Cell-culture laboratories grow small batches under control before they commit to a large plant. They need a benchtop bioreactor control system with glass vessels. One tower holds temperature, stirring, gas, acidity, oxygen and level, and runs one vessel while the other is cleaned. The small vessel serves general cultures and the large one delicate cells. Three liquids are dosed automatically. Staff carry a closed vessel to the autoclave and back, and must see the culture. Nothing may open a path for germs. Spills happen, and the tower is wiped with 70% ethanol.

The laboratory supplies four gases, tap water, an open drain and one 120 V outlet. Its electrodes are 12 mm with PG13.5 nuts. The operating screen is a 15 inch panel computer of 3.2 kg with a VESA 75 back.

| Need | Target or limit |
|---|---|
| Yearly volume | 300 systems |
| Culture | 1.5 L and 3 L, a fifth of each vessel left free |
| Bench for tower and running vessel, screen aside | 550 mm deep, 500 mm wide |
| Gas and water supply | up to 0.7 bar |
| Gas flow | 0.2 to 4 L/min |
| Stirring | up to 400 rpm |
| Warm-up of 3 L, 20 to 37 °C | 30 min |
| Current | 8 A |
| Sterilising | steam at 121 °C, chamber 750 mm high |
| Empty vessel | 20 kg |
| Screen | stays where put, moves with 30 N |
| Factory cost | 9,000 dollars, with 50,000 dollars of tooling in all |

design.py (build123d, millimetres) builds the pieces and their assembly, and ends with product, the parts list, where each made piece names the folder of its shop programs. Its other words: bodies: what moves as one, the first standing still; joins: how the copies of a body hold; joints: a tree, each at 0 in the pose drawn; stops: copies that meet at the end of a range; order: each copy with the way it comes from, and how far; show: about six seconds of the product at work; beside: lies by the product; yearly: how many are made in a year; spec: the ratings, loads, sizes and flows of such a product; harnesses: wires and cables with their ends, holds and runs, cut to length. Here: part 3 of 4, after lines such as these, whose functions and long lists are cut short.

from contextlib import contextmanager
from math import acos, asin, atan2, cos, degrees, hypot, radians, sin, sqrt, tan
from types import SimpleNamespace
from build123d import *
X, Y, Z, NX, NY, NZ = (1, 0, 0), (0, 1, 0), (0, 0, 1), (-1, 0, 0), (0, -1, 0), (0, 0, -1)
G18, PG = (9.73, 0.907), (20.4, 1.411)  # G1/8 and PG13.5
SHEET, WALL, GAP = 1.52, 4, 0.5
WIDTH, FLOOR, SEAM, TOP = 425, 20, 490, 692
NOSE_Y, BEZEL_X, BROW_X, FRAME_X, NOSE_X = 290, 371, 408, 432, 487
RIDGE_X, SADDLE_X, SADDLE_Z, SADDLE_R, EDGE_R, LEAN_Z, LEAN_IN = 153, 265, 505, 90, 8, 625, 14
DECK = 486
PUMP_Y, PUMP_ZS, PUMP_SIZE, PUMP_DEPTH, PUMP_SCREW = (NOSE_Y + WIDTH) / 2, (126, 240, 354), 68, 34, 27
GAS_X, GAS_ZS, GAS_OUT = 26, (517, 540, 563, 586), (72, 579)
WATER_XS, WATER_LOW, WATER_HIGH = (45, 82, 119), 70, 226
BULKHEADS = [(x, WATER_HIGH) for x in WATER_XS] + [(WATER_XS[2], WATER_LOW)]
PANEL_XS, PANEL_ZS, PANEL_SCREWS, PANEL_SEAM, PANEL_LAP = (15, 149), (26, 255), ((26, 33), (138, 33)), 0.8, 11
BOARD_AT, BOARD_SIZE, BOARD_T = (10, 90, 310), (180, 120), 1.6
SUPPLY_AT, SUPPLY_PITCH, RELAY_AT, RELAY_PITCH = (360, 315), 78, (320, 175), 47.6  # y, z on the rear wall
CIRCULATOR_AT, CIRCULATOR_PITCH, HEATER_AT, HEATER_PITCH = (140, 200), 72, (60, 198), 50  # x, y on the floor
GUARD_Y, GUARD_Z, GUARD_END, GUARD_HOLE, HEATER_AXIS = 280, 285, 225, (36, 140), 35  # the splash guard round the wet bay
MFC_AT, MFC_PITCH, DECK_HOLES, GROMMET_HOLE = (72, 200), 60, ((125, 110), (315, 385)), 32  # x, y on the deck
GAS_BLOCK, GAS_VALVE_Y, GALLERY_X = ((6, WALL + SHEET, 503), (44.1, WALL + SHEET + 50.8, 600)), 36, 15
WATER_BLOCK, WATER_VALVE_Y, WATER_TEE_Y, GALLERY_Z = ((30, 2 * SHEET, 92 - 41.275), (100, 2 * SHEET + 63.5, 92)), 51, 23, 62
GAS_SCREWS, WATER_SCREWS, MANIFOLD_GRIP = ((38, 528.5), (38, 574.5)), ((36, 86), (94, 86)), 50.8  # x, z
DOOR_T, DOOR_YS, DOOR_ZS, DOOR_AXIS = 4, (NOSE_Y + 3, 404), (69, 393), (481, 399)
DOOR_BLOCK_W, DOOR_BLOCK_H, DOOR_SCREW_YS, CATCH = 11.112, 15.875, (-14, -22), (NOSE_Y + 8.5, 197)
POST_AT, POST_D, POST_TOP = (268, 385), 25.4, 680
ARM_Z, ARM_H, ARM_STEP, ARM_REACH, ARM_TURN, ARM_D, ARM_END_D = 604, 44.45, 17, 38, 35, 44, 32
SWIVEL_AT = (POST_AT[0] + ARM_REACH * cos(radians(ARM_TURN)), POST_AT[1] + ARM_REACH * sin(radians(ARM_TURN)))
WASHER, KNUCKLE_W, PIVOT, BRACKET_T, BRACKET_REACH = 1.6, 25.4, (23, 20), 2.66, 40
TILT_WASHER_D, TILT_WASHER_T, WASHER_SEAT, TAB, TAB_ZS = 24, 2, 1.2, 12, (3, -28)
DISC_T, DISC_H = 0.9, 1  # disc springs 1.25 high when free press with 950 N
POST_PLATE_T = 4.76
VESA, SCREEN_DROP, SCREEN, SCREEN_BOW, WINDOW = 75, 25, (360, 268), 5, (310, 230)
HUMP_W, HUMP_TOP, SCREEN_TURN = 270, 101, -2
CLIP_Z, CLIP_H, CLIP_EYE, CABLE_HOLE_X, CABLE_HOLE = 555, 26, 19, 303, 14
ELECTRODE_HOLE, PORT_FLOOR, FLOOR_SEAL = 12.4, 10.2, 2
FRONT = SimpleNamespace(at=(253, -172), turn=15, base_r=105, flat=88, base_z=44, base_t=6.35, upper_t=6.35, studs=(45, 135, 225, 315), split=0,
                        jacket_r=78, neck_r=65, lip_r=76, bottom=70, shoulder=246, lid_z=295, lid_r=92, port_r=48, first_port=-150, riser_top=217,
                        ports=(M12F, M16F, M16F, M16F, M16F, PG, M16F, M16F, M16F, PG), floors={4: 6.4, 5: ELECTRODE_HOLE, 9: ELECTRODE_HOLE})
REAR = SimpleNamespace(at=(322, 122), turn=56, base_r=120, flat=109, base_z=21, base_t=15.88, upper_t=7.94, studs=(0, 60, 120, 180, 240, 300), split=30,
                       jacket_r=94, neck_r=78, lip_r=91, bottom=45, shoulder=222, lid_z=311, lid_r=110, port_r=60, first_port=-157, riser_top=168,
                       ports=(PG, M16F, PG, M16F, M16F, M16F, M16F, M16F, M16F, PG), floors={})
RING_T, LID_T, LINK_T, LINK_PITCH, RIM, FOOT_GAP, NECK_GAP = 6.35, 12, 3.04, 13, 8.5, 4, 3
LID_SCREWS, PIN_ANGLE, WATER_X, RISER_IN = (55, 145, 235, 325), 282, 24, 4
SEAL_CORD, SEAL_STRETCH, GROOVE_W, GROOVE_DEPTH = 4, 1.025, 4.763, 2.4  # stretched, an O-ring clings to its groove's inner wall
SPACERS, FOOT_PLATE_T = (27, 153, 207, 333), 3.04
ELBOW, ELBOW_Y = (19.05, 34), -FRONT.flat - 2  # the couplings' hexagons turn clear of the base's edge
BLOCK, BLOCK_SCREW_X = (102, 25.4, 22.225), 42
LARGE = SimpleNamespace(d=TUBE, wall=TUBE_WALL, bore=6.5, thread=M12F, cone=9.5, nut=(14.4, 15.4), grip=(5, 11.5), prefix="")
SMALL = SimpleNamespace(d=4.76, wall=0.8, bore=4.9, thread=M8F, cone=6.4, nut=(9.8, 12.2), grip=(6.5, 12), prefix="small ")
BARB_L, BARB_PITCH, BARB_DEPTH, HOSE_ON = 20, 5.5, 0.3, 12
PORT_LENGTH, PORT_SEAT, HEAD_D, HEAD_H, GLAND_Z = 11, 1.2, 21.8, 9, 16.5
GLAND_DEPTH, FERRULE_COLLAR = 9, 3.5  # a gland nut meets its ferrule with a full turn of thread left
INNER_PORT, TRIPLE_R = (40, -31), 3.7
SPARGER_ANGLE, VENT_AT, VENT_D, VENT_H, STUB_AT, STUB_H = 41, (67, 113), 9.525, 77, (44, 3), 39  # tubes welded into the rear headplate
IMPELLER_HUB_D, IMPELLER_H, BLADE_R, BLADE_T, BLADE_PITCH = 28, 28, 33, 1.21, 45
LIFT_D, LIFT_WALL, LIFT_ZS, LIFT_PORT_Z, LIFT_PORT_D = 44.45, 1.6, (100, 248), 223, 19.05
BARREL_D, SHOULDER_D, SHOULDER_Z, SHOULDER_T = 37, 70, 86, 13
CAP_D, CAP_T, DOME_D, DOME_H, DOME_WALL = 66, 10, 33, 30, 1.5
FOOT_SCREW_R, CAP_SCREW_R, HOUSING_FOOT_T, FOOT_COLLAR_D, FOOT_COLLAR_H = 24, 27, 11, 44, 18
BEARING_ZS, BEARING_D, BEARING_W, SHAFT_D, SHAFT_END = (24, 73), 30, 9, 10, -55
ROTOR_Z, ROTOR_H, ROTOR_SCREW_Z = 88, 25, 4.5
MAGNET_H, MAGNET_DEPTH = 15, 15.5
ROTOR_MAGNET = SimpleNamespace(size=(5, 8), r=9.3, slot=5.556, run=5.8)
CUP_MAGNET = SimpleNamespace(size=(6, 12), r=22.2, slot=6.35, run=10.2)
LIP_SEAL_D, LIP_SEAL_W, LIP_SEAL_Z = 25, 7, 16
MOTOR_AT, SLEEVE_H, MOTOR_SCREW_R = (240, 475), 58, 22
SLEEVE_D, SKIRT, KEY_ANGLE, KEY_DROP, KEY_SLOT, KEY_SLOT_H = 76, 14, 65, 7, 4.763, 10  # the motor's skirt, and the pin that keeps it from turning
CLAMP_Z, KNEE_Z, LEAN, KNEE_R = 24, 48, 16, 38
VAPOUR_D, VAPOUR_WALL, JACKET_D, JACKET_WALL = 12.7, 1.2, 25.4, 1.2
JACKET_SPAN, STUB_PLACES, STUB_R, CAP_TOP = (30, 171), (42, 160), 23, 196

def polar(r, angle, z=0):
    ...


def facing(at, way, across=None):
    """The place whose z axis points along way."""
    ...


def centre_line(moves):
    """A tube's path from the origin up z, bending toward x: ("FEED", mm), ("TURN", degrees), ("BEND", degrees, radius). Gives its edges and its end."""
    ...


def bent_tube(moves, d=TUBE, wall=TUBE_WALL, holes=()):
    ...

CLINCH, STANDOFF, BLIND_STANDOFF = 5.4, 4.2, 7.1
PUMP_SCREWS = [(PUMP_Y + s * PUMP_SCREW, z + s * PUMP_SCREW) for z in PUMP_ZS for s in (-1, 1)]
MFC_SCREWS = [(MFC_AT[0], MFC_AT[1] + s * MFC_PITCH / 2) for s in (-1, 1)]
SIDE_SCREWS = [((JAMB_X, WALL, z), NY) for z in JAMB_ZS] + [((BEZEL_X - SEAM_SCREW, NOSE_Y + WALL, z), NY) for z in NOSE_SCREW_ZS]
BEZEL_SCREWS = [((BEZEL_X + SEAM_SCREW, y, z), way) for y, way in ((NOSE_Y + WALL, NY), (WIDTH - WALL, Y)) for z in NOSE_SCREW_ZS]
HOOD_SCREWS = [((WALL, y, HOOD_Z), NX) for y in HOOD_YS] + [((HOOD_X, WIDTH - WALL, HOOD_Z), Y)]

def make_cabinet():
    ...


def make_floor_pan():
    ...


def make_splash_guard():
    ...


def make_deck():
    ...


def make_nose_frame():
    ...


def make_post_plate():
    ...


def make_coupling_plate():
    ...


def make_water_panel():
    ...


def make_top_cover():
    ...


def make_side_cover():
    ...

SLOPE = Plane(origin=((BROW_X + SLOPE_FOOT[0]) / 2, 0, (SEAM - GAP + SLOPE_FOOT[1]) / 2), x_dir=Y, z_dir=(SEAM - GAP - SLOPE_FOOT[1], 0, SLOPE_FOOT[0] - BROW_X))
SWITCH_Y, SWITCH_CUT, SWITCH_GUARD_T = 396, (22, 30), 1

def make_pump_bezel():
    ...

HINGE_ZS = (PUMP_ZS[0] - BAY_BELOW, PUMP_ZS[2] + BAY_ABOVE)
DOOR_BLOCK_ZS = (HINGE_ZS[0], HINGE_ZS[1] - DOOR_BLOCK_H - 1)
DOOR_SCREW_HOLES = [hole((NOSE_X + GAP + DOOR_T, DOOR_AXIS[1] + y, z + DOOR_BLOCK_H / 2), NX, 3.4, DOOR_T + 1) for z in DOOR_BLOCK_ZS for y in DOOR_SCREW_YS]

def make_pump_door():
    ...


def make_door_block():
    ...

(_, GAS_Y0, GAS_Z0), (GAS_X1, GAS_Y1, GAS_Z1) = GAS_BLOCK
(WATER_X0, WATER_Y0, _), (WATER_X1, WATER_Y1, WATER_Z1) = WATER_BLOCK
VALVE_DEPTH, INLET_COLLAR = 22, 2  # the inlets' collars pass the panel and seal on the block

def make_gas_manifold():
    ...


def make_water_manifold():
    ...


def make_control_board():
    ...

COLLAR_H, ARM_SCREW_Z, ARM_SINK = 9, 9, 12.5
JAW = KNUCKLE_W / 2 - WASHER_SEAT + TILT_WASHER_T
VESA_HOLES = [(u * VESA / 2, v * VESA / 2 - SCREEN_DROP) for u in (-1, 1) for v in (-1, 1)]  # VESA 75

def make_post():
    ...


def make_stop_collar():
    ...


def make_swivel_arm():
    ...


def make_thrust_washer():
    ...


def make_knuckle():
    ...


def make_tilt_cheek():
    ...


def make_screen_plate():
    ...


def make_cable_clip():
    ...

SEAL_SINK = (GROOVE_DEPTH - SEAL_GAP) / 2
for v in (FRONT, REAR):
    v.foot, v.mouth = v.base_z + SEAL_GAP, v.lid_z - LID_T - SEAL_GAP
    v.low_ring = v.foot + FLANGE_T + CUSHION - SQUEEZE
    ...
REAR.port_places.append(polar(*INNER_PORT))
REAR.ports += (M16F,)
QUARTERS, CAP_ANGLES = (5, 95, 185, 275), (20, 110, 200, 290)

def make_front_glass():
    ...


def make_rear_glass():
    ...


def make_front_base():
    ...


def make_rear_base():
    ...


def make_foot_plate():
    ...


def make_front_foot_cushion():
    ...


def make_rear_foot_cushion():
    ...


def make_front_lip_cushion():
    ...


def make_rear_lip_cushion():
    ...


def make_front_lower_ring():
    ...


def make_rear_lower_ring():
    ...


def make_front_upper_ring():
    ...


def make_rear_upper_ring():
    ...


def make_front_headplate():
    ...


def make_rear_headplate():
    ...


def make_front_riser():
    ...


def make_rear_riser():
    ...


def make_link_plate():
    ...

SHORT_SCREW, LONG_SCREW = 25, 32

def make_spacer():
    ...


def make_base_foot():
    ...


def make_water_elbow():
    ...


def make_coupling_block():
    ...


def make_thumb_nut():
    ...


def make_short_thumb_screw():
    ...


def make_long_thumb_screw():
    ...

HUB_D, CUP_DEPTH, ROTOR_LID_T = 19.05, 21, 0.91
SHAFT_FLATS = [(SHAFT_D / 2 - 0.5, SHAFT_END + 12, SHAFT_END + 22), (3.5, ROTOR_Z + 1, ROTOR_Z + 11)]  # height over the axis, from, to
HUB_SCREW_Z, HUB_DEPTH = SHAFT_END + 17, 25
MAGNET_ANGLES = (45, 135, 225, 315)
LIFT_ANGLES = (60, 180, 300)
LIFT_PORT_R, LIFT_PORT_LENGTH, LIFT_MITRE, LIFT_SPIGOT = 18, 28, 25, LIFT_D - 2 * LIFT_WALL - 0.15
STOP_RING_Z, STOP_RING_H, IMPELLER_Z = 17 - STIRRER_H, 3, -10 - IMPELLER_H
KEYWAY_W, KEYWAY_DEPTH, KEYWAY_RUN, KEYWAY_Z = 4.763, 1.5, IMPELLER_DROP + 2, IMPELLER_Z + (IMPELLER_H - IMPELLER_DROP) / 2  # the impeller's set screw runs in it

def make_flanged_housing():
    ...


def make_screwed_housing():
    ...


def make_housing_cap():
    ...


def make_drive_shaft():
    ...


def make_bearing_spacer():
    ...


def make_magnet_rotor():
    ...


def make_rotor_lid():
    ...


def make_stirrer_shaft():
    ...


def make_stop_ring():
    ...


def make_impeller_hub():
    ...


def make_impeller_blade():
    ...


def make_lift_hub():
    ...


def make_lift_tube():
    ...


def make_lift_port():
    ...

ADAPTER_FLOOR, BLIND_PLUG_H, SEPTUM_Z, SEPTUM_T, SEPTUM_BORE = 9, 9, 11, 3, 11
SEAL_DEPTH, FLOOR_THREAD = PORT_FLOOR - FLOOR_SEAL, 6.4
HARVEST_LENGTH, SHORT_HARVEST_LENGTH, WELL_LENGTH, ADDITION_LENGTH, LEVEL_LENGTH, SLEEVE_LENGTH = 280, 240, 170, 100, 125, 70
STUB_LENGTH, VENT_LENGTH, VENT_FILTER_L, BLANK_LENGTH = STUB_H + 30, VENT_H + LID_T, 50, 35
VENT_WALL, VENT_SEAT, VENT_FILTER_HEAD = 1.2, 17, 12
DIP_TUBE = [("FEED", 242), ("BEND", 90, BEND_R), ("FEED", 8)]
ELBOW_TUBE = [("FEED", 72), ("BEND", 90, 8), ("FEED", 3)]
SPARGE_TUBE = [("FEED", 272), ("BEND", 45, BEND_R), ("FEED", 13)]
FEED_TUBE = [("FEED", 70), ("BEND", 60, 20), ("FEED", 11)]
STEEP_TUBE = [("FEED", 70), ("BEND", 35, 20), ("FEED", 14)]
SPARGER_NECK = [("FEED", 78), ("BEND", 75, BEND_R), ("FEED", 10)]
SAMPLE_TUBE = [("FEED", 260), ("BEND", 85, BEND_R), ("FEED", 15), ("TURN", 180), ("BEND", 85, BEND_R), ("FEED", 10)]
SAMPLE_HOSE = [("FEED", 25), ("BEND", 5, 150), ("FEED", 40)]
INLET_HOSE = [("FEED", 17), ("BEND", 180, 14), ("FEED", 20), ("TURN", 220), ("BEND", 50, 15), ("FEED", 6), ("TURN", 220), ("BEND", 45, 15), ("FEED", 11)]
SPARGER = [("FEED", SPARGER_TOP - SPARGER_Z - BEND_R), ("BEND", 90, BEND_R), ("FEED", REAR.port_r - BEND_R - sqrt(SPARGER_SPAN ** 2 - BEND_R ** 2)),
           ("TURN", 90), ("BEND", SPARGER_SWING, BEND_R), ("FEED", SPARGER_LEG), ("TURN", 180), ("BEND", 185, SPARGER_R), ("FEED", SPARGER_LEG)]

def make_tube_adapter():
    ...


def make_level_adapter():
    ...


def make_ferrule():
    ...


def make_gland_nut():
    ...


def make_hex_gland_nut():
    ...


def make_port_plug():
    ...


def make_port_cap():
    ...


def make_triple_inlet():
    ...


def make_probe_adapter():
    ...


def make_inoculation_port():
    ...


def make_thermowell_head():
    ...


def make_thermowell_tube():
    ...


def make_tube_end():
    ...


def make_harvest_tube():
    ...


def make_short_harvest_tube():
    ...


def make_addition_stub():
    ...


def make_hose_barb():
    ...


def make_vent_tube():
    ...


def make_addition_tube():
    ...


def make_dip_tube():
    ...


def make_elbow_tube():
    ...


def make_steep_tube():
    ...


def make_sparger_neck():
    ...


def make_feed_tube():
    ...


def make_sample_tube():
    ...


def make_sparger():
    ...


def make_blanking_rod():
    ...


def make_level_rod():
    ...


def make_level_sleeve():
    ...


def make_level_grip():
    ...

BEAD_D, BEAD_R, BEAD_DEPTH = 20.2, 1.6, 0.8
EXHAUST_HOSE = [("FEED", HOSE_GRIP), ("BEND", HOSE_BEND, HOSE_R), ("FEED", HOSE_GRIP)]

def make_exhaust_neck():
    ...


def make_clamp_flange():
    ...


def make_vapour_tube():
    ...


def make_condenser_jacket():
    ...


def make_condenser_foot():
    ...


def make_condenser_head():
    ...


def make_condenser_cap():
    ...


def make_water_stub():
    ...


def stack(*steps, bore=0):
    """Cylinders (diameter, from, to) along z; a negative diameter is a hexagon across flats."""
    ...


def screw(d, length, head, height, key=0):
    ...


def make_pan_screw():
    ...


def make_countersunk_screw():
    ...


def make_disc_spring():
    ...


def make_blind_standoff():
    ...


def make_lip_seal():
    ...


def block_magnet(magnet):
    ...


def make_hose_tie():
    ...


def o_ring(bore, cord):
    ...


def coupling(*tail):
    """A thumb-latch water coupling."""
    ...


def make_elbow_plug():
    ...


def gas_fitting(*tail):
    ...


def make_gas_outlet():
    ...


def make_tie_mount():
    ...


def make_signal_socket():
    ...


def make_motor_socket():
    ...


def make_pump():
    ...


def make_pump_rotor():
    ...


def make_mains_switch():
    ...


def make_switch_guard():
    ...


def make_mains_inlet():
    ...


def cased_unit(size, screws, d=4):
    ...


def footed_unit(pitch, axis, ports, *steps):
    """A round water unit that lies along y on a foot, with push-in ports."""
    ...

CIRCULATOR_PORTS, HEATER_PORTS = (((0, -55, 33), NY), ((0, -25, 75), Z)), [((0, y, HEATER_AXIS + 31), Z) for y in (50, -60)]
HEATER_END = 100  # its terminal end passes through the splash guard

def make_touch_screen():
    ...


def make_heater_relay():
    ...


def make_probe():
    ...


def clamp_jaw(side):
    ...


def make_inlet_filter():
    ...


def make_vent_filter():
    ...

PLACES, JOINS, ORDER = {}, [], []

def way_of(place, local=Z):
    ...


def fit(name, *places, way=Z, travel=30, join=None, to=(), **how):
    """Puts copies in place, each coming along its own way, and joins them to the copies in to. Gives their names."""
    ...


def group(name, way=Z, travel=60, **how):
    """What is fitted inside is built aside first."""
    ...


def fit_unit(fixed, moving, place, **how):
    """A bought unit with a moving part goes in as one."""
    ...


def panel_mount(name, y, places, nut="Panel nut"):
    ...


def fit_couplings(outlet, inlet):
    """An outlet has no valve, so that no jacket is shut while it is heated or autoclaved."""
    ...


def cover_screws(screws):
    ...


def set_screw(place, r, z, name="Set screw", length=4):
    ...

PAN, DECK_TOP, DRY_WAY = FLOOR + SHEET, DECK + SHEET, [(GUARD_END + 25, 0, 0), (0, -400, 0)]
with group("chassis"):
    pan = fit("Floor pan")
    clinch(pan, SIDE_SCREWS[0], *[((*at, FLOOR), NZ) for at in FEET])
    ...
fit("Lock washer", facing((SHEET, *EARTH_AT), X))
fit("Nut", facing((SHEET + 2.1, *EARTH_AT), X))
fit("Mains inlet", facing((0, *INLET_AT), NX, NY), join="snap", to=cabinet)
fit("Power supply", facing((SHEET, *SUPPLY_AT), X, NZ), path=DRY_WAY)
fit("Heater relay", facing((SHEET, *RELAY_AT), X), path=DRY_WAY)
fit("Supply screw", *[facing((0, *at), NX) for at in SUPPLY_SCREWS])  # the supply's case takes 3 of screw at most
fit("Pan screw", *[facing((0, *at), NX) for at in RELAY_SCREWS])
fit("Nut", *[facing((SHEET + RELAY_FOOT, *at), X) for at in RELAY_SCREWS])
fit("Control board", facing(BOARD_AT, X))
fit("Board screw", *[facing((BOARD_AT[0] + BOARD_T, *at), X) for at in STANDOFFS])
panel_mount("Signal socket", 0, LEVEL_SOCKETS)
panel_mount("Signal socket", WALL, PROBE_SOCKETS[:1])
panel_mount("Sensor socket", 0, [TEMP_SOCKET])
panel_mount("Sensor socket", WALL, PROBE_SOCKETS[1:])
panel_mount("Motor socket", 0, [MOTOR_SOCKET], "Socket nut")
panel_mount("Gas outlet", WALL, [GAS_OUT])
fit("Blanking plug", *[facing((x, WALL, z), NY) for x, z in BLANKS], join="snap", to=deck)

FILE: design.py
with group("gas block", path=[(0, 12, 0), (0, 0, 120)]):
    fit("Gas manifold")
    fit("Solenoid valve", *[facing((GAS_X1, GAS_VALVE_Y, z), X) for z in GAS_ZS])
    fit("Gas fitting", Pos(GALLERY_X, GAS_VALVE_Y, GAS_Z1))
    fit("Gallery plug", facing((GALLERY_X, GAS_VALVE_Y, GAS_Z0), NZ))
fit("Manifold screw", *[facing((x, GAS_Y0 + MANIFOLD_GRIP, z), Y) for x, z in GAS_SCREWS], travel=50)
fit("Gas inlet", *[facing((GAS_X, GAS_Y0 - INLET_COLLAR, z), NY) for z in GAS_ZS])
fit("Flow controller", Pos(*MFC_AT, DECK_TOP))
fit("Pan screw", *[facing((*at, DECK), NZ) for at in MFC_SCREWS])
fit("Grommet", *[Pos(*at, DECK) for at in DECK_HOLES], travel=8)
with group("water block", path=[(0, 25, 0), (300, 0, 0)]):
    fit("Water manifold")
    fit("Hose fitting", Pos(WATER_XS[0], WATER_TEE_Y, WATER_Z1), facing((WATER_XS[0], WATER_Y1, WATER_LOW - 2.5), Y), facing((WATER_X1, WATER_VALVE_Y, GALLERY_Z), X))
    fit("Solenoid valve", Pos(WATER_XS[1], WATER_VALVE_Y, WATER_Z1))
    fit("Condenser valve", Pos(WATER_XS[1], WATER_TEE_Y, WATER_Z1))
    fit("Relief valve", facing((WATER_X0, WATER_VALVE_Y, GALLERY_Z), NX))
fit("Manifold screw", *[facing((x, WATER_Y0 + MANIFOLD_GRIP, z), Y) for x, z in WATER_SCREWS], travel=60)
fit_couplings(*[facing((x, WATER_Y0, WATER_LOW), NY) for x in WATER_XS[:2]])
fit("Water panel", way=NY)
panel_mount("Bulkhead coupling", SHEET, BULKHEADS)
EARTH_SCREW = fit("Pan screw", *[facing((x, 0, z), NY) for x, z in PANEL_SCREWS])[1]
TIES = [*(facing((x, WIDTH - SHEET, z), NY, along) for x, z, along in ((170, 370, X), (300, 405, X), (200, 310, X), (305, 200, NZ), (220, 440, X), (105, 300, Z))),
        facing((SHEET, 140, 235), X, NZ), facing((SHEET, 296, 262), X, NZ)]
fit("Tie mount", *TIES, travel=300, join="glue", to=cabinet)
fit("Tie mount", facing((150, SHEET, 365), Y, Z), path=[(0, 20, 0), (400, 0, 0)], join="glue", to=cabinet)
post = fit("Post", Pos(*POST_AT, DECK_TOP))
fit("Post screw", facing((*POST_AT, DECK - POST_PLATE_T), NZ))

with group("bezel", X, 130):
    bezel = fit("Pump bezel")
    guard = fit("Switch guard", SLOPE.location * Pos(SWITCH_Y, 0))
    JOINS.append([*fit("Mains switch", SLOPE.location * Pos(SWITCH_Y, 0, SWITCH_GUARD_T), join="snap", to=bezel), *guard, "snap"])
    fit("Catch magnet", facing((NOSE_X - 3, *CATCH), X), join="glue", to=bezel)
cover_screws(BEZEL_SCREWS)
for z in PUMP_ZS:
    fit_unit("Pump", "Pump rotor", facing((FRAME_X, PUMP_Y, z), X), travel=130)
fit("Pump screw", *[facing((FRAME_X + PUMP_DEPTH, *at), X) for at in PUMP_SCREWS], travel=65)
with group("door", X, 40):
    door = fit("Pump door")
    door += fit("Door block", *[Pos(*DOOR_AXIS, z) for z in DOOR_BLOCK_ZS], way=NX)
    door += fit("Door screw", *[facing(h["at"], X) for h in DOOR_SCREW_HOLES])
    door += fit("Catch magnet", facing((NOSE_X, *CATCH), X), way=NZ, join="glue", to=door)
door += fit("Hinge pin", facing((*DOOR_AXIS, HINGE_ZS[0] + 12), NZ), Pos(*DOOR_AXIS, HINGE_ZS[1] - 12), travel=45, join="press", to=door[1:3])
fit("Side cover", way=NY, travel=320)
cover_screws(SIDE_SCREWS)
fit("Top cover", travel=220)
cover_screws(HOOD_SCREWS)
fit("Cable grommet", Pos(CABLE_HOLE_X, POST_AT[1], SADDLE_Z - 1) * Rot(0, 8, 0), travel=8)

ARM = Pos(*POST_AT, ARM_Z) * Rot(0, 0, ARM_TURN)
KNUCKLE = Pos(*SWIVEL_AT, ARM_Z + ARM_H + WASHER) * Rot(0, 0, SCREEN_TURN)
TILT = KNUCKLE * facing((PIVOT[0], 0, PIVOT[1]), NY)
PLATE = KNUCKLE * facing((PIVOT[0] + BRACKET_REACH, 0, PIVOT[1]), X)
fit("Cable clip", Pos(*POST_AT, CLIP_Z), travel=140, join="clamp", to=post)
fit("Stop collar", ARM * Pos(0, 0, -COLLAR_H), travel=100)
set_screw(ARM * Rot(0, 0, 90), POST_D / 2, -COLLAR_H / 2, "Collar screw", 8)
with group("arm", Z, 100):
    fit("Swivel arm", ARM)
    swivel = fit("Thrust washer", KNUCKLE * Pos(0, 0, -WASHER)) + fit("Knuckle", KNUCKLE)
    seat = facing((*SWIVEL_AT, ARM_Z + ARM_STEP + ARM_SINK), NZ)
    fit("Friction washer", seat)
    swivel += fit("Plain washer", seat * Pos(0, 0, WASHER)) + fit("Disc spring", seat * Pos(0, 0, 2 * WASHER))
    swivel += fit("Swivel screw", seat * Pos(0, 0, 2 * WASHER + DISC_H), travel=45, join="glue", to=["Knuckle-1"])  # with thread locker
    swivel += fit("Tilt friction washer", TILT * Pos(0, 0, JAW - TILT_WASHER_T), TILT * facing((0, 0, TILT_WASHER_T - JAW), NZ))
    with group("bracket", way_of(PLATE), 60):
        screen = fit("Screen plate", PLATE)
        screen += fit("Tilt cheek", TILT * Pos(0, 0, JAW), TILT * Pos(0, 0, -JAW - BRACKET_T), way=NX, join="weld", to=screen)
    near, far = TILT * Pos(0, 0, JAW + BRACKET_T), TILT * facing((0, 0, -JAW - BRACKET_T), NZ)
    screen += fit("Pivot washer", near) + fit("Tilt screw", near * Pos(0, 0, 1.5), travel=55) + fit("Disc spring", far) + fit("Lock nut", far * Pos(0, 0, DISC_H))
    screen += fit("Touch screen", PLATE * Pos(0, -SCREEN_DROP, BRACKET_T)) + fit("Pan screw", *[PLATE * facing((*at, 0), NZ) for at in VESA_HOLES], travel=10)
set_screw(ARM * Rot(0, 0, 90), POST_D / 2, ARM_SCREW_Z, "Arm screw", 10)


def stand(v):
    return Pos(*v.at) * Rot(0, 0, v.turn)


def port(v, k, z=None, toward=0):
    x, y, top = (stand(v) * Pos(v.port_places[k]) * Pos(0, 0, v.lid_z)).position
    return Pos(x, y, top if z is None else z) * Rot(0, 0, toward)


def links(place, r):
    for s in (-1, 1):
        fit("Link plate", place * Pos(s * r, 0), travel=10)
        fit("Countersunk screw", *[place * Pos(s * r, t * LINK_PITCH / 2, LINK_T) for t in (-1, 1)], travel=12)


def fit_body(v, side):
    """Seal, glass and both clamp rings."""
    here = stand(v)
    fit("Stud", *[here * Pos(polar(v.stud_r, a, v.low_ring + RING_T + 11)) for a in v.studs], join="glue", to=[side + " base-1"])  # with thread locker
    fit(side + " base O-ring", here * Pos(0, 0, v.base_z - SEAL_SINK), travel=200)
    body = fit(side + " glass", here, travel=200)
    fit(side + " foot cushion", here * Pos(0, 0, v.low_ring), travel=280)
    with group(side + " lower clamp", Z, 280):
        low = here * Pos(0, 0, v.low_ring) * Rot(0, 0, v.split)
        fit(side + " lower ring", low, low * Rot(0, 0, 180), way=Y)
        links(low * Pos(0, 0, RING_T), v.stud_r)
    fit("Thumb nut", *[here * Pos(polar(v.stud_r, a, v.low_ring + RING_T)) for a in v.studs])
    fit(side + " lip cushion", here * Pos(0, 0, v.top_ring), in_place="opened", join="press", to=body)  # stretched over the lip
    for a in (0, 180):
        half = here * Pos(0, 0, v.top_ring) * Rot(0, 0, a)
        with group(f"{side} upper clamp {a}", way_of(half, Y), 100):
            upper = fit(side + " upper ring", half)
            if v is FRONT:  # these screws hang captive over the jacket's shoulder, and are run up once the headplate is on
                fit("Short thumb screw", *[half * facing(polar(v.screw_r, b), NZ) for b in LID_SCREWS[:2]])
            if a:
                fit("Locating pin", here * Pos(polar(v.screw_r, PIN_ANGLE, v.top_ring)), join="press", to=upper)
    links(here * facing((0, 0, v.top_ring), NZ), v.screw_r)


def fit_drive(v, side, housing_name):
    """Gives the copies that turn."""
    here = stand(v) * Pos(0, 0, v.lid_z)
    fit("Housing O-ring", here * Pos(0, 0, -0.8))
    with group(side + " drive", Z, 70):
        body = fit(housing_name, here)
        fit("Motor pin", here * Rot(0, 0, KEY_ANGLE) * facing((SLEEVE_D / 2 - 10, 0, SHOULDER_Z - KEY_DROP), X), join="press", to=body)
        fit("Lip seal", here * Pos(0, 0, LIP_SEAL_Z), travel=75, join="press", to=body)
        with group(side + " spindle", Z, 150):
            shaft = fit("Drive shaft", here)
            turning = shaft + fit_unit("Bearing outer", "Bearing inner", here * Pos(0, 0, BEARING_ZS[0]), way=NZ, travel=95)[1:]
            fit("Bearing spacer", here * Pos(0, 0, BEARING_ZS[0] + BEARING_W), travel=85)
            turning += fit_unit("Bearing outer", "Bearing inner", here * Pos(0, 0, BEARING_ZS[1]), travel=45)[1:]
            JOINS.extend([race, *shaft, "press"] for race in turning[1:])
        with group(side + " rotor", Z, 25):
            rotor = fit("Magnet rotor", here * Pos(0, 0, ROTOR_Z))
            turning += rotor + fit("Rotor magnet", *[here * Rot(0, 0, a) * Pos(ROTOR_MAGNET.r, 0, ROTOR_Z + ROTOR_H - 1 - MAGNET_DEPTH) for a in MAGNET_ANGLES], join="glue", to=rotor)
            turning += fit("Rotor lid", here * Pos(0, 0, ROTOR_Z + ROTOR_H - 1), join="weld", to=rotor)
        turning += set_screw(here, SHAFT_FLATS[1][0], ROTOR_Z + ROTOR_SCREW_Z)
        fit("Cap O-ring", here * Pos(0, 0, SHOULDER_Z - 0.8), travel=40)
        fit("Housing cap", here * Pos(0, 0, SHOULDER_Z), travel=40)
        for a in CAP_ANGLES:
            fit("Cap screw", here * facing(polar(CAP_SCREW_R, a, SHOULDER_Z - SHOULDER_T), NZ), path=[(0, 0, -22), polar(40, v.turn + a)])
    return turning


def fit_port(name, place, seal="Port O-ring"):
    fit(seal, place * Pos(0, 0, -PORT_SEAT / 2), travel=5)
    return fit(name, place, travel=14)


def sized(name, size):
    return (size.prefix + name).capitalize()


def fit_gland(place, tube, size, way, travel, nut=None):
    nut = nut or sized("gland nut", size)
    for name in (nut, sized("ferrule", size))[::-way[2]]:
        fit(name, place * Pos(0, 0, GLAND_Z + (FERRULE_COLLAR - GLAND_DEPTH) * (name == nut)), way=way, travel=travel, join="press", to=tube * (name != nut))  # the nut wedges the ferrule onto the tube


def fit_barb(end, tube, size):
    """A turned barb is orbital-welded to a bent tube. Gives the place of its tip, and its name."""
    tip = end * Pos(0, 0, BARB_L)
    return tip, fit(sized("hose barb", size), tip, travel=5, join="weld", to=tube)


def fit_tube(v, k, name, z, moves=(), toward=0, nut=None):
    """Nut and ferrule go onto the tube's straight end, and the tube goes down through its adapter."""
    size, place = SMALL if v is FRONT else LARGE, port(v, k, z, toward)
    seat, = fit_port(sized("tube adapter", size), port(v, k))
    with group(f"{name} for {seat}", Z, 230):
        tube = fit(name, place)
        barb = moves and fit_barb(place * centre_line(moves)[1], tube, size)
        fit_gland(port(v, k), tube, size, NZ, 230, nut)
    return barb


def fit_hose(name, tip, barb, tied=True):
    sleeve = fit(name, tip * Pos(0, 0, -HOSE_ON), travel=HOSE_ON + 4, join="press", to=barb)
    if tied:
        fit("Hose tie", tip * Pos(0, 0, 3 - HOSE_ON), in_place="tied", join="clamp", to=sleeve)
    return sleeve


def fit_well(place, to):
    """The closed tube that takes the Pt100."""
    down = place * facing((0, 0, 0), NZ)
    fit("Tube end", down * Pos(0, 0, WELL_LENGTH), join="weld", to=fit("Thermowell tube", down, join="weld", to=to))


with group("rear vessel", NY, 400):
    base = stand(REAR) * Pos(0, 0, REAR.base_z)
    rim = base * Pos(0, -REAR.flat, -REAR.base_t / 2)
    plate = fit("Rear base", base)
    fit("Rear riser", base * Pos(-WATER_X, REAR.water_y, -RISER_IN), join="weld", to=plate)
    fit("Base foot", *[base * facing(polar(REAR.stud_r, a, -REAR.base_t), NZ) for a in REAR.studs])
    with group("coupling block", way_of(rim, NY), 20):
        fit("Coupling block", rim)
        fit("Water O-ring", *[rim * facing((s * WATER_X, -PORT_SEAT / 2, 0), Y) for s in (-1, 1)])
    fit("Block screw", *[rim * facing((s * BLOCK_SCREW_X, 8 - BLOCK[1], 0), NY) for s in (-1, 1)], travel=40)
    fit_couplings(*[rim * facing((s * WATER_X, -BLOCK[1], 0), NY) for s in (-1, 1)])
    fit_body(REAR, "Rear")
    lid = stand(REAR) * Pos(0, 0, REAR.lid_z)
    with group("rear lid", Z, 260):
        plate = fit("Rear headplate", lid)
        top = lid * Rot(0, 0, SPARGER_ANGLE + 180) * facing((-REAR.port_r, 0, -LID_T / 2), NZ)
        with group("sparger", NZ, 20):
            sparger = fit("Sparger", top, join="weld", to=plate)
            fit("Tube end", top * centre_line(SPARGER)[1], travel=4, join="weld", to=sparger)
        neck = Pos(top.position) * Rot(0, 0, 120)
        with group("sparger neck", Z, 20):
            fit_barb(neck * centre_line(SPARGER_NECK)[1], fit("Sparger neck", neck, join="weld", to=plate), LARGE)
        fit("Addition stub", lid * Pos(polar(*STUB_AT, STUB_H)), travel=40, join="weld", to=plate)
        vent = fit("Vent tube", lid * Pos(polar(*VENT_AT, -LID_T)), join="weld", to=plate)
        fit("Vent filter", lid * Pos(polar(*VENT_AT, VENT_H - VENT_SEAT + VENT_FILTER_HEAD - VENT_FILTER_L)), travel=60, join="press", to=vent)
        fit("Rear lid O-ring", lid * Pos(0, 0, SEAL_SINK - LID_T), way=NZ)
        fit_hose("Hose stub", *fit_tube(REAR, 3, "Feed tube", 269, FEED_TUBE))
        fit_hose("Hose stub", *fit_tube(REAR, 10, "Steep tube", 275, STEEP_TUBE))
        rear_stirrer = fit_drive(REAR, "Rear", "Screwed housing")
        hub = lid * Pos(0, 0, SHAFT_END + HUB_DEPTH)
        with group("lift impeller", path=[(0, 0, -HUB_DEPTH - 1), (0, -180, 0)]):
            tube = fit("Lift tube", stand(REAR) * Pos(0, 0, LIFT_ZS[0]))
            rear_stirrer += tube + fit("Lift hub", hub, join="weld", to=tube)
            rear_stirrer += fit("Lift port", *[stand(REAR) * Rot(0, 0, a) * facing((LIFT_PORT_R, 0, LIFT_PORT_Z), X) for a in LIFT_ANGLES], join="weld", to=tube)
        rear_stirrer += set_screw(lid, SHAFT_FLATS[0][0], HUB_SCREW_Z)
        fit_port("Inoculation port", port(REAR, 0), "Probe O-ring")
        fit("Septum", port(REAR, 0) * Pos(0, 0, SEPTUM_Z), join="press", to=["Inoculation port-1"])
        fit_port("Probe adapter", port(REAR, 2), "Probe O-ring")
        fit("Electrode O-ring", port(REAR, 2) * Pos(0, 0, ADAPTER_FLOOR + FLOOR_SEAL / 2))
        fit("Blind plug", port(REAR, 2) * Pos(0, 0, ADAPTER_FLOOR + FLOOR_SEAL))
        fit_port("Probe adapter", port(REAR, 9), "Probe O-ring")
        fit_port("Port cap", port(REAR, 9) * Pos(0, 0, 24), "Probe O-ring")
        fit_tube(REAR, 1, "Harvest tube", 356)
        fit("Port O-ring", port(REAR, 4) * Pos(0, 0, -PORT_SEAT / 2), travel=5)
        with group("thermowell", Z, 230):
            fit_well(port(REAR, 4), fit("Thermowell head", port(REAR, 4)))
        fit_hose("Sample hose", *fit_tube(REAR, 5, "Sample tube", 113, SAMPLE_TUBE))
        fit_tube(REAR, 6, "Blanking rod", REAR.lid_z - PORT_LENGTH)
        fit_tube(REAR, 7, "Feed tube", 265, FEED_TUBE, 180)
        fit_tube(REAR, 8, "Feed tube", 264, FEED_TUBE, 180)
    for a in LID_SCREWS:
        fit("Long thumb screw", lid * Pos(polar(REAR.screw_r, a)), path=[(0, 0, LONG_SCREW + 1), polar(60, REAR.turn + a)])

with group("front vessel", NY, 200):
    base = stand(FRONT) * Pos(0, 0, FRONT.base_z)
    elbows = [base * Pos(s * WATER_X, ELBOW_Y, -FRONT.base_t) for s in (-1, 1)]
    plate = fit("Front base", base)
    fit("Front riser", base * Pos(-WATER_X, FRONT.water_y, -RISER_IN), join="weld", to=plate)
    fit("Water elbow", *elbows, way=NZ, join="weld", to=plate)
    fit_couplings(*[place * facing((0, 0, -ELBOW[0] / 2), NY, NX) for place in elbows])
    fit("Spacer", *[base * facing(polar(FRONT.stud_r, a, -FRONT.base_t), NZ) for a in SPACERS])
    fit("Foot plate", stand(FRONT) * Pos(0, 0, FOOT_PLATE_T), way=NZ)
    fit("Countersunk screw", *[stand(FRONT) * facing(polar(FRONT.stud_r, a), NZ) for a in SPACERS])
    fit_body(FRONT, "Front")
    lid = stand(FRONT) * Pos(0, 0, FRONT.lid_z)
    joint_face = port(FRONT, 8, FRONT.lid_z + CLAMP_Z, 180)
    with group("front lid", Z, 240):
        fit_well(port(FRONT, 4) * Pos(0, 0, -PORT_FLOOR), fit("Front headplate", lid))  # the empty port is the Pt100's, and this well shuts it
        fit("Front lid O-ring", lid * Pos(0, 0, SEAL_SINK - LID_T), way=NZ)
        fit("Electrode O-ring", *[port(FRONT, k) * Pos(0, 0, FLOOR_SEAL / 2 - PORT_FLOOR) for k in (5, 9)])
        fit("Port plug", port(FRONT, 9), travel=14)
        fit("Port O-ring", port(FRONT, 8) * Pos(0, 0, -PORT_SEAT / 2), travel=5)
        with group("exhaust adapter", Z, 14):
            flanges = fit("Clamp flange", joint_face * Pos(0, 0, -GAP), join="weld", to=fit("Exhaust neck", port(FRONT, 8)))
        fit("Clamp gasket", joint_face, travel=10)
        barrel = port(FRONT, 8, FRONT.lid_z + KNEE_Z, 180) * Rot(0, LEAN, 0)
        stubs = [barrel * facing((STUB_R, 0, s), X) for s in STUB_PLACES]
        with group("condenser", Z, 10):
            vapour = fit("Vapour tube", joint_face * Pos(0, 0, GAP))
            flanges += fit("Clamp flange", joint_face * facing((0, 0, GAP), NZ), travel=12, join="weld", to=vapour)
            ends = fit("Condenser foot", barrel * Pos(0, 0, JACKET_SPAN[0]), travel=180, join="weld", to=vapour)
            jacket = fit("Condenser jacket", barrel * Pos(0, 0, JACKET_SPAN[0]), travel=180, join="weld", to=ends)
            ends = fit("Condenser head", barrel * Pos(0, 0, JACKET_SPAN[1]), join="weld", to=jacket)
            JOINS.append([*ends, *vapour, "weld"])
            fit("Water stub", *stubs, join="weld", to=jacket)
            couplings = fit_couplings(*stubs[::-1])[::-1]
            fit("Elbow plug", stubs[0] * Rot(0, 0, -90), stubs[1], join="snap", to=couplings)  # held by the coupling's sprung latch plate
            fit("Condenser O-ring", barrel * Pos(0, 0, CAP_TOP - 3.8))
            cap = fit("Condenser cap", barrel * Pos(0, 0, CAP_TOP))
        for jaw, way in (("Clamp back jaw", NX), ("Clamp front jaw", X)):  # the jaws swing shut on their hinge
            place = joint_face * Rot(0, 0, -20)
            JOINS.append([*fit(jaw, place, way=way, travel=160, join="clamp", to=flanges), flanges[1], "clamp"])
        fit_tube(FRONT, 3, "Dip tube", 106, DIP_TUBE, 108)
        front_stirrer = fit_drive(FRONT, "Front", "Flanged housing")
        for a in QUARTERS:
            fit("Foot screw", lid * Pos(polar(FOOT_SCREW_R, a, HOUSING_FOOT_T)), path=[(0, 0, 35), polar(90, FRONT.turn + a)])
        hub = lid * Pos(0, 0, SHAFT_END + HUB_DEPTH)
        with group("stirrer", NZ, 40):
            shaft = fit("Stirrer shaft", hub)
            front_stirrer += shaft + fit("Stop ring", hub * Pos(0, 0, STOP_RING_Z), way=NZ, join="weld", to=shaft)
            high = hub * Pos(0, 0, IMPELLER_Z)
            with group("impeller", Z, 50):
                impeller = fit("Impeller hub", high)
                impeller += fit("Impeller blade", *[high * Pos(0, 0, IMPELLER_H / 2) * Rot(0, 0, a) * Rot(BLADE_PITCH, 0, 0) for a in LIFT_ANGLES], way=X, join="weld", to=impeller)
            impeller += set_screw(high, HUB_D / 2 - KEYWAY_DEPTH, IMPELLER_H / 2, "Shaft screw", 8)
        front_stirrer += set_screw(lid, SHAFT_FLATS[0][0], HUB_SCREW_Z, "Shaft screw", 8)
        fit_port("Level adapter", port(FRONT, 0), "Level O-ring")
        with group("level probe", Z, 110):
            probe = fit("Level rod", port(FRONT, 0, 352 - LEVEL_LENGTH))
            fit("Level grip", port(FRONT, 0, 330), join="press", to=probe)
            sleeve = fit("Level sleeve", port(FRONT, 0, 318 - SLEEVE_LENGTH), way=NZ, travel=115, join="press", to=probe)  # the gland also squeezes it onto the rod
            fit_gland(port(FRONT, 0), sleeve, SMALL, NZ, 100)
        fit_tube(FRONT, 1, "Short harvest tube", 336, nut="Hex gland nut")
        fit("Port O-ring", port(FRONT, 2) * Pos(0, 0, -PORT_SEAT / 2), travel=5)
        with group("triple inlet", Z, 50):
            inlet = fit("Triple inlet", port(FRONT, 2))
            fit("Addition tube", *[port(FRONT, 2, 253) * Pos(polar(TRIPLE_R, a)) for a in LIFT_ANGLES], travel=60, join="weld", to=inlet)
        fit_unit("Probe", "Probe nut", port(FRONT, 5, toward=20), travel=170)
        fit_port("Small tube adapter", port(FRONT, 6))
        with group("front sparger", NZ, 130):
            top = port(FRONT, 6, 385, -82)
            down = top * facing((0, 0, 0), NZ)
            sparger = fit("Sparge tube", down)
            tip, barb = fit_barb(top * Rot(0, 0, 152), sparger, SMALL)
            fit("Sparge tip", down * centre_line(SPARGE_TUBE)[1], travel=10, join="press", to=sparger)
        fit_gland(port(FRONT, 6), sparger, SMALL, Z, 110)
        gas_hose = fit_hose("Inlet hose", tip, barb, tied=False)
        fit("Inlet filter", PLACES["Inlet hose"][0] * centre_line(INLET_HOSE)[1], travel=14, join="press", to=gas_hose)
        fit_tube(FRONT, 7, "Elbow tube", 253, ELBOW_TUBE, 190)
    fit("Exhaust hose", barrel * Pos(0, 0, CAP_TOP), join="press", to=cap)  # held by the barbs of cap and filter
    FILTER = barrel * Pos(0, 0, CAP_TOP) * centre_line(EXHAUST_HOSE)[1]
    fit("Exhaust filter", FILTER)

with group("motor"):
    parked = Pos(*MOTOR_AT, SKIRT)
    motor_rotor = fit_unit("Motor", "Motor shaft", parked * Pos(0, 0, SLEEVE_H))[1:]
    fit("Motor sleeve", parked, way=NZ, travel=40)
    fit("Motor screw", *[parked * facing(polar(MOTOR_SCREW_R, a, SLEEVE_H - 5), NZ) for a in MAGNET_ANGLES], travel=15)
    with group("drive cup", NZ, 60):
        cup = fit("Drive cup", parked * Pos(0, 0, CAP_T + 1))
        motor_rotor += cup + fit("Drive magnet", *[parked * Rot(0, 0, a) * Pos(CUP_MAGNET.r, 0, CAP_T + 1.5) for a in MAGNET_ANGLES], way=NZ, join="glue", to=cup)
    motor_rotor += set_screw(parked, 3.5, CAP_T + 32)
fit("Elbow plug", facing((374, -98, 6.5), NX, NZ), way=NX)
fit("Elbow plug", facing((255, -68, 6.5), Y, Z), way=X)
fit("Stem barb", facing((300, -24, 5), X), way=Y)  # goes into the gas outlet
fit("Motor plug", parked * facing((-47, 43, 13 - SKIRT), Y, NX))


def copies(name, piece):
    return [place * piece for place in PLACES[name]]


if __name__ == "__main__":
    assembly = Compound(children=[
        *copies("Floor pan", make_floor_pan()),  # Floor pan
        *copies("Clinch nut", stack((5.4, -0.9, 0), (7.9, 0, 2), bore=4)),  # Clinch nut
        *copies("Cabinet", make_cabinet()),  # Cabinet
        *copies("Standoff", stack((STANDOFF, 0, BOARD_AT[0]), bore=3)),  # Standoff
        *copies("Clinch stud", stack((4, 0, 10))),  # Clinch stud
        *copies("Splash guard", make_splash_guard()),  # Splash guard
        *copies("Nose frame", make_nose_frame()),  # Nose frame
        *copies("Deck", make_deck()),  # Deck
        *copies("Post plate", make_post_plate()),  # Post plate
        *copies("Blind standoff", make_blind_standoff()),  # Blind standoff
        *copies("Rubber foot", stack((25, -FLOOR, -10), (16, -10, 0), (4, 0, 6))),  # Rubber foot
        *copies("Circulator", footed_unit(CIRCULATOR_PITCH, 33, CIRCULATOR_PORTS, (56, -40, 40))),  # Circulator
        *copies("Heater", footed_unit(HEATER_PITCH, HEATER_AXIS, HEATER_PORTS, (32, -75, 75), (27, 75, HEATER_END))),  # Heater
        *copies("Pan screw", make_pan_screw()),  # Pan screw
        *copies("Lock washer", stack((8, 0, 0.5), bore=4.3)),  # Lock washer
        *copies("Nut", stack((-7, 0, 3.2), bore=4)),  # Nut
        *copies("Mains inlet", make_mains_inlet()),  # Mains inlet
        *copies("Power supply", cased_unit((159, 97, 30), [(-SUPPLY_PITCH / 2, 0), (SUPPLY_PITCH / 2, 0)], 3)),  # Power supply
        *copies("Heater relay", make_heater_relay()),  # Heater relay
        *copies("Supply screw", screw(3, 4, 5.6, 2.4)),  # Supply screw
        *copies("Control board", make_control_board()),  # Control board
        *copies("Board screw", screw(3, 6, 5.6, 2.4)),  # Board screw
        *copies("Signal socket", make_signal_socket()),  # Signal socket
        *copies("Sensor socket", make_signal_socket()),  # Sensor socket
        *copies("Panel nut", stack((-18, 0, 6), bore=12)),  # Panel nut
        *copies("Motor socket", make_motor_socket()),  # Motor socket
        *copies("Socket nut", stack((-30, 0, 10), bore=20)),  # Socket nut
        *copies("Gas outlet", make_gas_outlet()),  # Gas outlet
        *copies("Blanking plug", stack((13.2, -4, -SHEET - 0.1), (12.2, -SHEET - 0.1, 0), (16, 0, 1.5))),  # Blanking plug
        *copies("Gas manifold", make_gas_manifold()),  # Gas manifold
        *copies("Solenoid valve", stack((7, -VALVE_DEPTH, -9), (14, -9, 0), (-17, 0, 5), (19, 5, 32))),  # Solenoid valve
        *copies("Hose fitting", stack((G18[0], -6, 0), (-12, 0, 14), bore=4)),  # Hose fitting
        *copies("Gas fitting", stack((G18[0], -6, 0), (-12, 0, 14), bore=4)),  # Gas fitting
        *copies("Gallery plug", stack((G18[0], -6, 0), (-12, 0, 4))),  # Gallery plug
        *copies("Manifold screw", screw(4, 45, 7, 4, 3)),  # Manifold screw
        *copies("Gas inlet", gas_fitting((G18[0], -INLET_COLLAR - 6, 0), (13, -INLET_COLLAR, 0))),  # Gas inlet
        *copies("Flow controller", cased_unit((28, 80, 95), [(0, -MFC_PITCH / 2), (0, MFC_PITCH / 2)])),  # Flow controller
        *copies("Grommet", stack((GROMMET_HOLE + 3, -2, 0), (GROMMET_HOLE, 0, SHEET), (GROMMET_HOLE + 3, SHEET, SHEET + 2), bore=27)),  # Grommet
        *copies("Water panel", make_water_panel()),  # Water panel
        *copies("Coupling plate", make_coupling_plate()),  # Coupling plate
        *copies("Bulkhead coupling", coupling((12, -16, 0))),  # Bulkhead coupling
        *copies("Water manifold", make_water_manifold()),  # Water manifold
        *copies("Water coupling", coupling((G18[0], -6, 0))),  # Water coupling
        *copies("Outlet coupling", coupling((G18[0], -6, 0))),  # Outlet coupling
        *copies("Condenser valve", stack((G18[0], -6, 0), (-17, 0, 5), (19, 5, 32), (11, 32, 42), bore=4)),  # Condenser valve
        *copies("Relief valve", stack((G18[0], -6, 0), (-13, 0, 5), (12, 5, 22))),  # Relief valve
        *copies("Tie mount", make_tie_mount()),  # Tie mount
        *copies("Post", make_post()),  # Post
        *copies("Post screw", screw(10, 25, 16, 10, 8)),  # Post screw
        *copies("Pump bezel", make_pump_bezel()),  # Pump bezel
        *copies("Switch guard", make_switch_guard()),  # Switch guard
        *copies("Mains switch", make_mains_switch()),  # Mains switch
        *copies("Catch magnet", stack((6, 0, 3))),  # Catch magnet
        *copies("Pump", make_pump()),  # Pump
        *copies("Pump rotor", make_pump_rotor()),  # Pump rotor
        *copies("Pump screw", screw(4, 40, 7, 4, 3)),  # Pump screw
        *copies("Pump door", make_pump_door()),  # Pump door
        *copies("Door block", make_door_block()),  # Door block
        *copies("Door screw", screw(3, 10, 5.6, 2.4)),  # Door screw
        *copies("Hinge pin", stack((4, 0, 20))),  # Hinge pin
        *copies("Side cover", make_side_cover()),  # Side cover
        *copies("Top cover", make_top_cover()),  # Top cover
        *copies("Cable grommet", stack((17, -3, -2), (CABLE_HOLE, -2, 2), (17, 2, 3), bore=10)),  # Cable grommet
        *copies("Cable clip", make_cable_clip()),  # Cable clip
        *copies("Stop collar", make_stop_collar()),  # Stop collar
        *copies("Collar screw", stack((5, -8, 0))),  # Collar screw
        *copies("Swivel arm", make_swivel_arm()),  # Swivel arm
        *copies("Thrust washer", make_thrust_washer()),  # Thrust washer
        *copies("Friction washer", stack((16, 0, WASHER), bore=8.4)),  # Friction washer
        *copies("Knuckle", make_knuckle()),  # Knuckle
        *copies("Plain washer", stack((16, 0, WASHER), bore=8.4)),  # Plain washer
        *copies("Disc spring", make_disc_spring()),  # Disc spring
        *copies("Swivel screw", screw(8, 30, 13, 8, 6)),  # Swivel screw
        *copies("Tilt friction washer", stack((TILT_WASHER_D, 0, TILT_WASHER_T), bore=8.4)),  # Tilt friction washer
        *copies("Screen plate", make_screen_plate()),  # Screen plate
        *copies("Tilt cheek", make_tilt_cheek()),  # Tilt cheek
        *copies("Pivot washer", stack((20, 0, 1.5), bore=8.4)),  # Pivot washer
        *copies("Tilt screw", screw(8, 45, 14, 4.4, 5)),  # Tilt screw
        *copies("Lock nut", stack((-13, 0, 6.8), (12, 6.8, 9.2), bore=8)),  # Lock nut
        *copies("Touch screen", make_touch_screen()),  # Touch screen
        *copies("Arm screw", stack((6, -10, 0))),  # Arm screw
        *copies("Rear base", make_rear_base()),  # Rear base
        *copies("Rear riser", make_rear_riser()),  # Rear riser
        *copies("Base foot", make_base_foot()),  # Base foot
        *copies("Coupling block", make_coupling_block()),  # Coupling block
        *copies("Water O-ring", o_ring(9, 1.5)),  # Water O-ring
        *copies("Block screw", screw(5, 25, 8.5, 5, 4)),  # Block screw
        *copies("Stud", stack((6, -35, 0))),  # Stud
        *copies("Rear base O-ring", o_ring(2 * REAR.base_seal - GROOVE_W, SEAL_CORD)),  # Rear base O-ring
        *copies("Rear glass", make_rear_glass()),  # Rear glass
        *copies("Rear foot cushion", make_rear_foot_cushion()),  # Rear foot cushion
        *copies("Rear lower ring", make_rear_lower_ring()),  # Rear lower ring
        *copies("Link plate", make_link_plate()),  # Link plate
        *copies("Countersunk screw", make_countersunk_screw()),  # Countersunk screw
        *copies("Thumb nut", make_thumb_nut()),  # Thumb nut
        *copies("Rear upper ring", make_rear_upper_ring()),  # Rear upper ring
        *copies("Rear lip cushion", make_rear_lip_cushion()),  # Rear lip cushion
        *copies("Locating pin", stack((6, 0, 36))),  # Locating pin
        *copies("Rear headplate", make_rear_headplate()),  # Rear headplate
        *copies("Rear lid O-ring", o_ring(2 * REAR.lid_seal - GROOVE_W, SEAL_CORD)),  # Rear lid O-ring
        *copies("Port O-ring", o_ring(16, 1.5)),  # Port O-ring
        *copies("Tube adapter", make_tube_adapter()),  # Tube adapter
        *copies("Feed tube", make_feed_tube()),  # Feed tube
        *copies("Gland nut", make_gland_nut()),  # Gland nut
        *copies("Ferrule", make_ferrule()),  # Ferrule
        *copies("Hose stub", stack((8.5, 0, 28), bore=6)),  # Hose stub
        *copies("Hose tie", make_hose_tie()),  # Hose tie
        *copies("Housing O-ring", o_ring(24, 2)),  # Housing O-ring
        *copies("Screwed housing", make_screwed_housing()),  # Screwed housing
        *copies("Motor pin", stack((4, 0, 10))),  # Motor pin
        *copies("Lip seal", make_lip_seal()),  # Lip seal
        *copies("Drive shaft", make_drive_shaft()),  # Drive shaft
        *copies("Bearing outer", stack((BEARING_D, 0, BEARING_W), bore=17.1)),  # Bearing outer
        *copies("Bearing inner", stack((16.4, 0, BEARING_W), bore=SHAFT_D)),  # Bearing inner
        *copies("Bearing spacer", make_bearing_spacer()),  # Bearing spacer
        *copies("Magnet rotor", make_magnet_rotor()),  # Magnet rotor
        *copies("Rotor magnet", block_magnet(ROTOR_MAGNET)),  # Rotor magnet
        *copies("Rotor lid", make_rotor_lid()),  # Rotor lid
        *copies("Set screw", stack((4, -4, 0))),  # Set screw
        *copies("Cap O-ring", o_ring(30, 2)),  # Cap O-ring
        *copies("Housing cap", make_housing_cap()),  # Housing cap
        *copies("Cap screw", screw(4, 20, 7, 4, 3)),  # Cap screw
        *copies("Lift tube", make_lift_tube()),  # Lift tube
        *copies("Lift hub", make_lift_hub()),  # Lift hub
        *copies("Lift port", make_lift_port()),  # Lift port
        *copies("Probe O-ring", o_ring(20.5, 1.5)),  # Probe O-ring
        *copies("Inoculation port", make_inoculation_port()),  # Inoculation port
        *copies("Probe adapter", make_probe_adapter()),  # Probe adapter
        *copies("Port cap", make_port_cap()),  # Port cap
        *copies("Harvest tube", make_harvest_tube()),  # Harvest tube
        *copies("Thermowell head", make_thermowell_head()),  # Thermowell head
        *copies("Thermowell tube", make_thermowell_tube()),  # Thermowell tube
        *copies("Tube end", make_tube_end()),  # Tube end
        *copies("Sample tube", make_sample_tube()),  # Sample tube
        *copies("Sample hose", bent_tube(SAMPLE_HOSE, 8.5, 1.25)),  # Sample hose
        *copies("Sparger", make_sparger()),  # Sparger
        *copies("Sparger neck", make_sparger_neck()),  # Sparger neck
        *copies("Steep tube", make_steep_tube()),  # Steep tube
        *copies("Hose barb", make_hose_barb()),  # Hose barb
        *copies("Addition stub", make_addition_stub()),  # Addition stub
        *copies("Blanking rod", make_blanking_rod()),  # Blanking rod
        *copies("Vent tube", make_vent_tube()),  # Vent tube
        *copies("Vent filter", make_vent_filter()),  # Vent filter
        *copies("Long thumb screw", make_long_thumb_screw()),  # Long thumb screw
        *copies("Front base", make_front_base()),  # Front base
        *copies("Front riser", make_front_riser()),  # Front riser
        *copies("Water elbow", make_water_elbow()),  # Water elbow
        *copies("Spacer", make_spacer()),  # Spacer
        *copies("Foot plate", make_foot_plate()),  # Foot plate
        *copies("Front base O-ring", o_ring(2 * FRONT.base_seal - GROOVE_W, SEAL_CORD)),  # Front base O-ring
        *copies("Front glass", make_front_glass()),  # Front glass
        *copies("Front foot cushion", make_front_foot_cushion()),  # Front foot cushion
        *copies("Front lower ring", make_front_lower_ring()),  # Front lower ring
        *copies("Front upper ring", make_front_upper_ring()),  # Front upper ring
        *copies("Front lip cushion", make_front_lip_cushion()),  # Front lip cushion
        *copies("Short thumb screw", make_short_thumb_screw()),  # Short thumb screw
        *copies("Front headplate", make_front_headplate()),  # Front headplate
        *copies("Exhaust neck", make_exhaust_neck()),  # Exhaust neck
        *copies("Clamp flange", make_clamp_flange()),  # Clamp flange
        *copies("Front lid O-ring", o_ring(2 * FRONT.lid_seal - GROOVE_W, SEAL_CORD)),  # Front lid O-ring
        *copies("Electrode O-ring", o_ring(12, 2.5)),  # Electrode O-ring
        *copies("Port plug", make_port_plug()),  # Port plug
        *copies("Clamp gasket", stack((22, -GAP, GAP), bore=VAPOUR_D - 2 * VAPOUR_WALL) + Torus(BEAD_D / 2, 1.5)),  # Clamp gasket
        *copies("Vapour tube", make_vapour_tube()),  # Vapour tube
        *copies("Condenser foot", make_condenser_foot()),  # Condenser foot
        *copies("Condenser jacket", make_condenser_jacket()),  # Condenser jacket
        *copies("Condenser head", make_condenser_head()),  # Condenser head
        *copies("Water stub", make_water_stub()),  # Water stub
        *copies("Elbow plug", make_elbow_plug()),  # Elbow plug
        *copies("Condenser O-ring", o_ring(17, 2)),  # Condenser O-ring
        *copies("Condenser cap", make_condenser_cap()),  # Condenser cap
        *copies("Clamp back jaw", clamp_jaw(Keep.BOTTOM)),  # Clamp back jaw
        *copies("Clamp front jaw", clamp_jaw(Keep.TOP)),  # Clamp front jaw
        *copies("Flanged housing", make_flanged_housing()),  # Flanged housing
        *copies("Foot screw", screw(5, 16, 8.5, 5, 4)),  # Foot screw
        *copies("Stirrer shaft", make_stirrer_shaft()),  # Stirrer shaft
        *copies("Stop ring", make_stop_ring()),  # Stop ring
        *copies("Impeller hub", make_impeller_hub()),  # Impeller hub
        *copies("Impeller blade", make_impeller_blade()),  # Impeller blade
        *copies("Shaft screw", stack((4, -8, 0))),  # Shaft screw
        *copies("Level O-ring", o_ring(12, 1.5)),  # Level O-ring
        *copies("Level adapter", make_level_adapter()),  # Level adapter
        *copies("Level rod", make_level_rod()),  # Level rod
        *copies("Level grip", make_level_grip()),  # Level grip
        *copies("Level sleeve", make_level_sleeve()),  # Level sleeve
        *copies("Short harvest tube", make_short_harvest_tube()),  # Short harvest tube
        *copies("Hex gland nut", make_hex_gland_nut()),  # Hex gland nut
        *copies("Triple inlet", make_triple_inlet()),  # Triple inlet
        *copies("Addition tube", make_addition_tube()),  # Addition tube
        *copies("Probe", make_probe()),  # Probe
        *copies("Probe nut", stack((PG[0], -FLOOR_THREAD, 6), (-19, 6, 21.5), bore=12.2)),  # Probe nut
        *copies("Dip tube", make_dip_tube()),  # Dip tube
        *copies("Elbow tube", make_elbow_tube()),  # Elbow tube
        *copies("Inlet hose", bent_tube(INLET_HOSE, 9, 2.35)),  # Inlet hose
        *copies("Inlet filter", make_inlet_filter()),  # Inlet filter
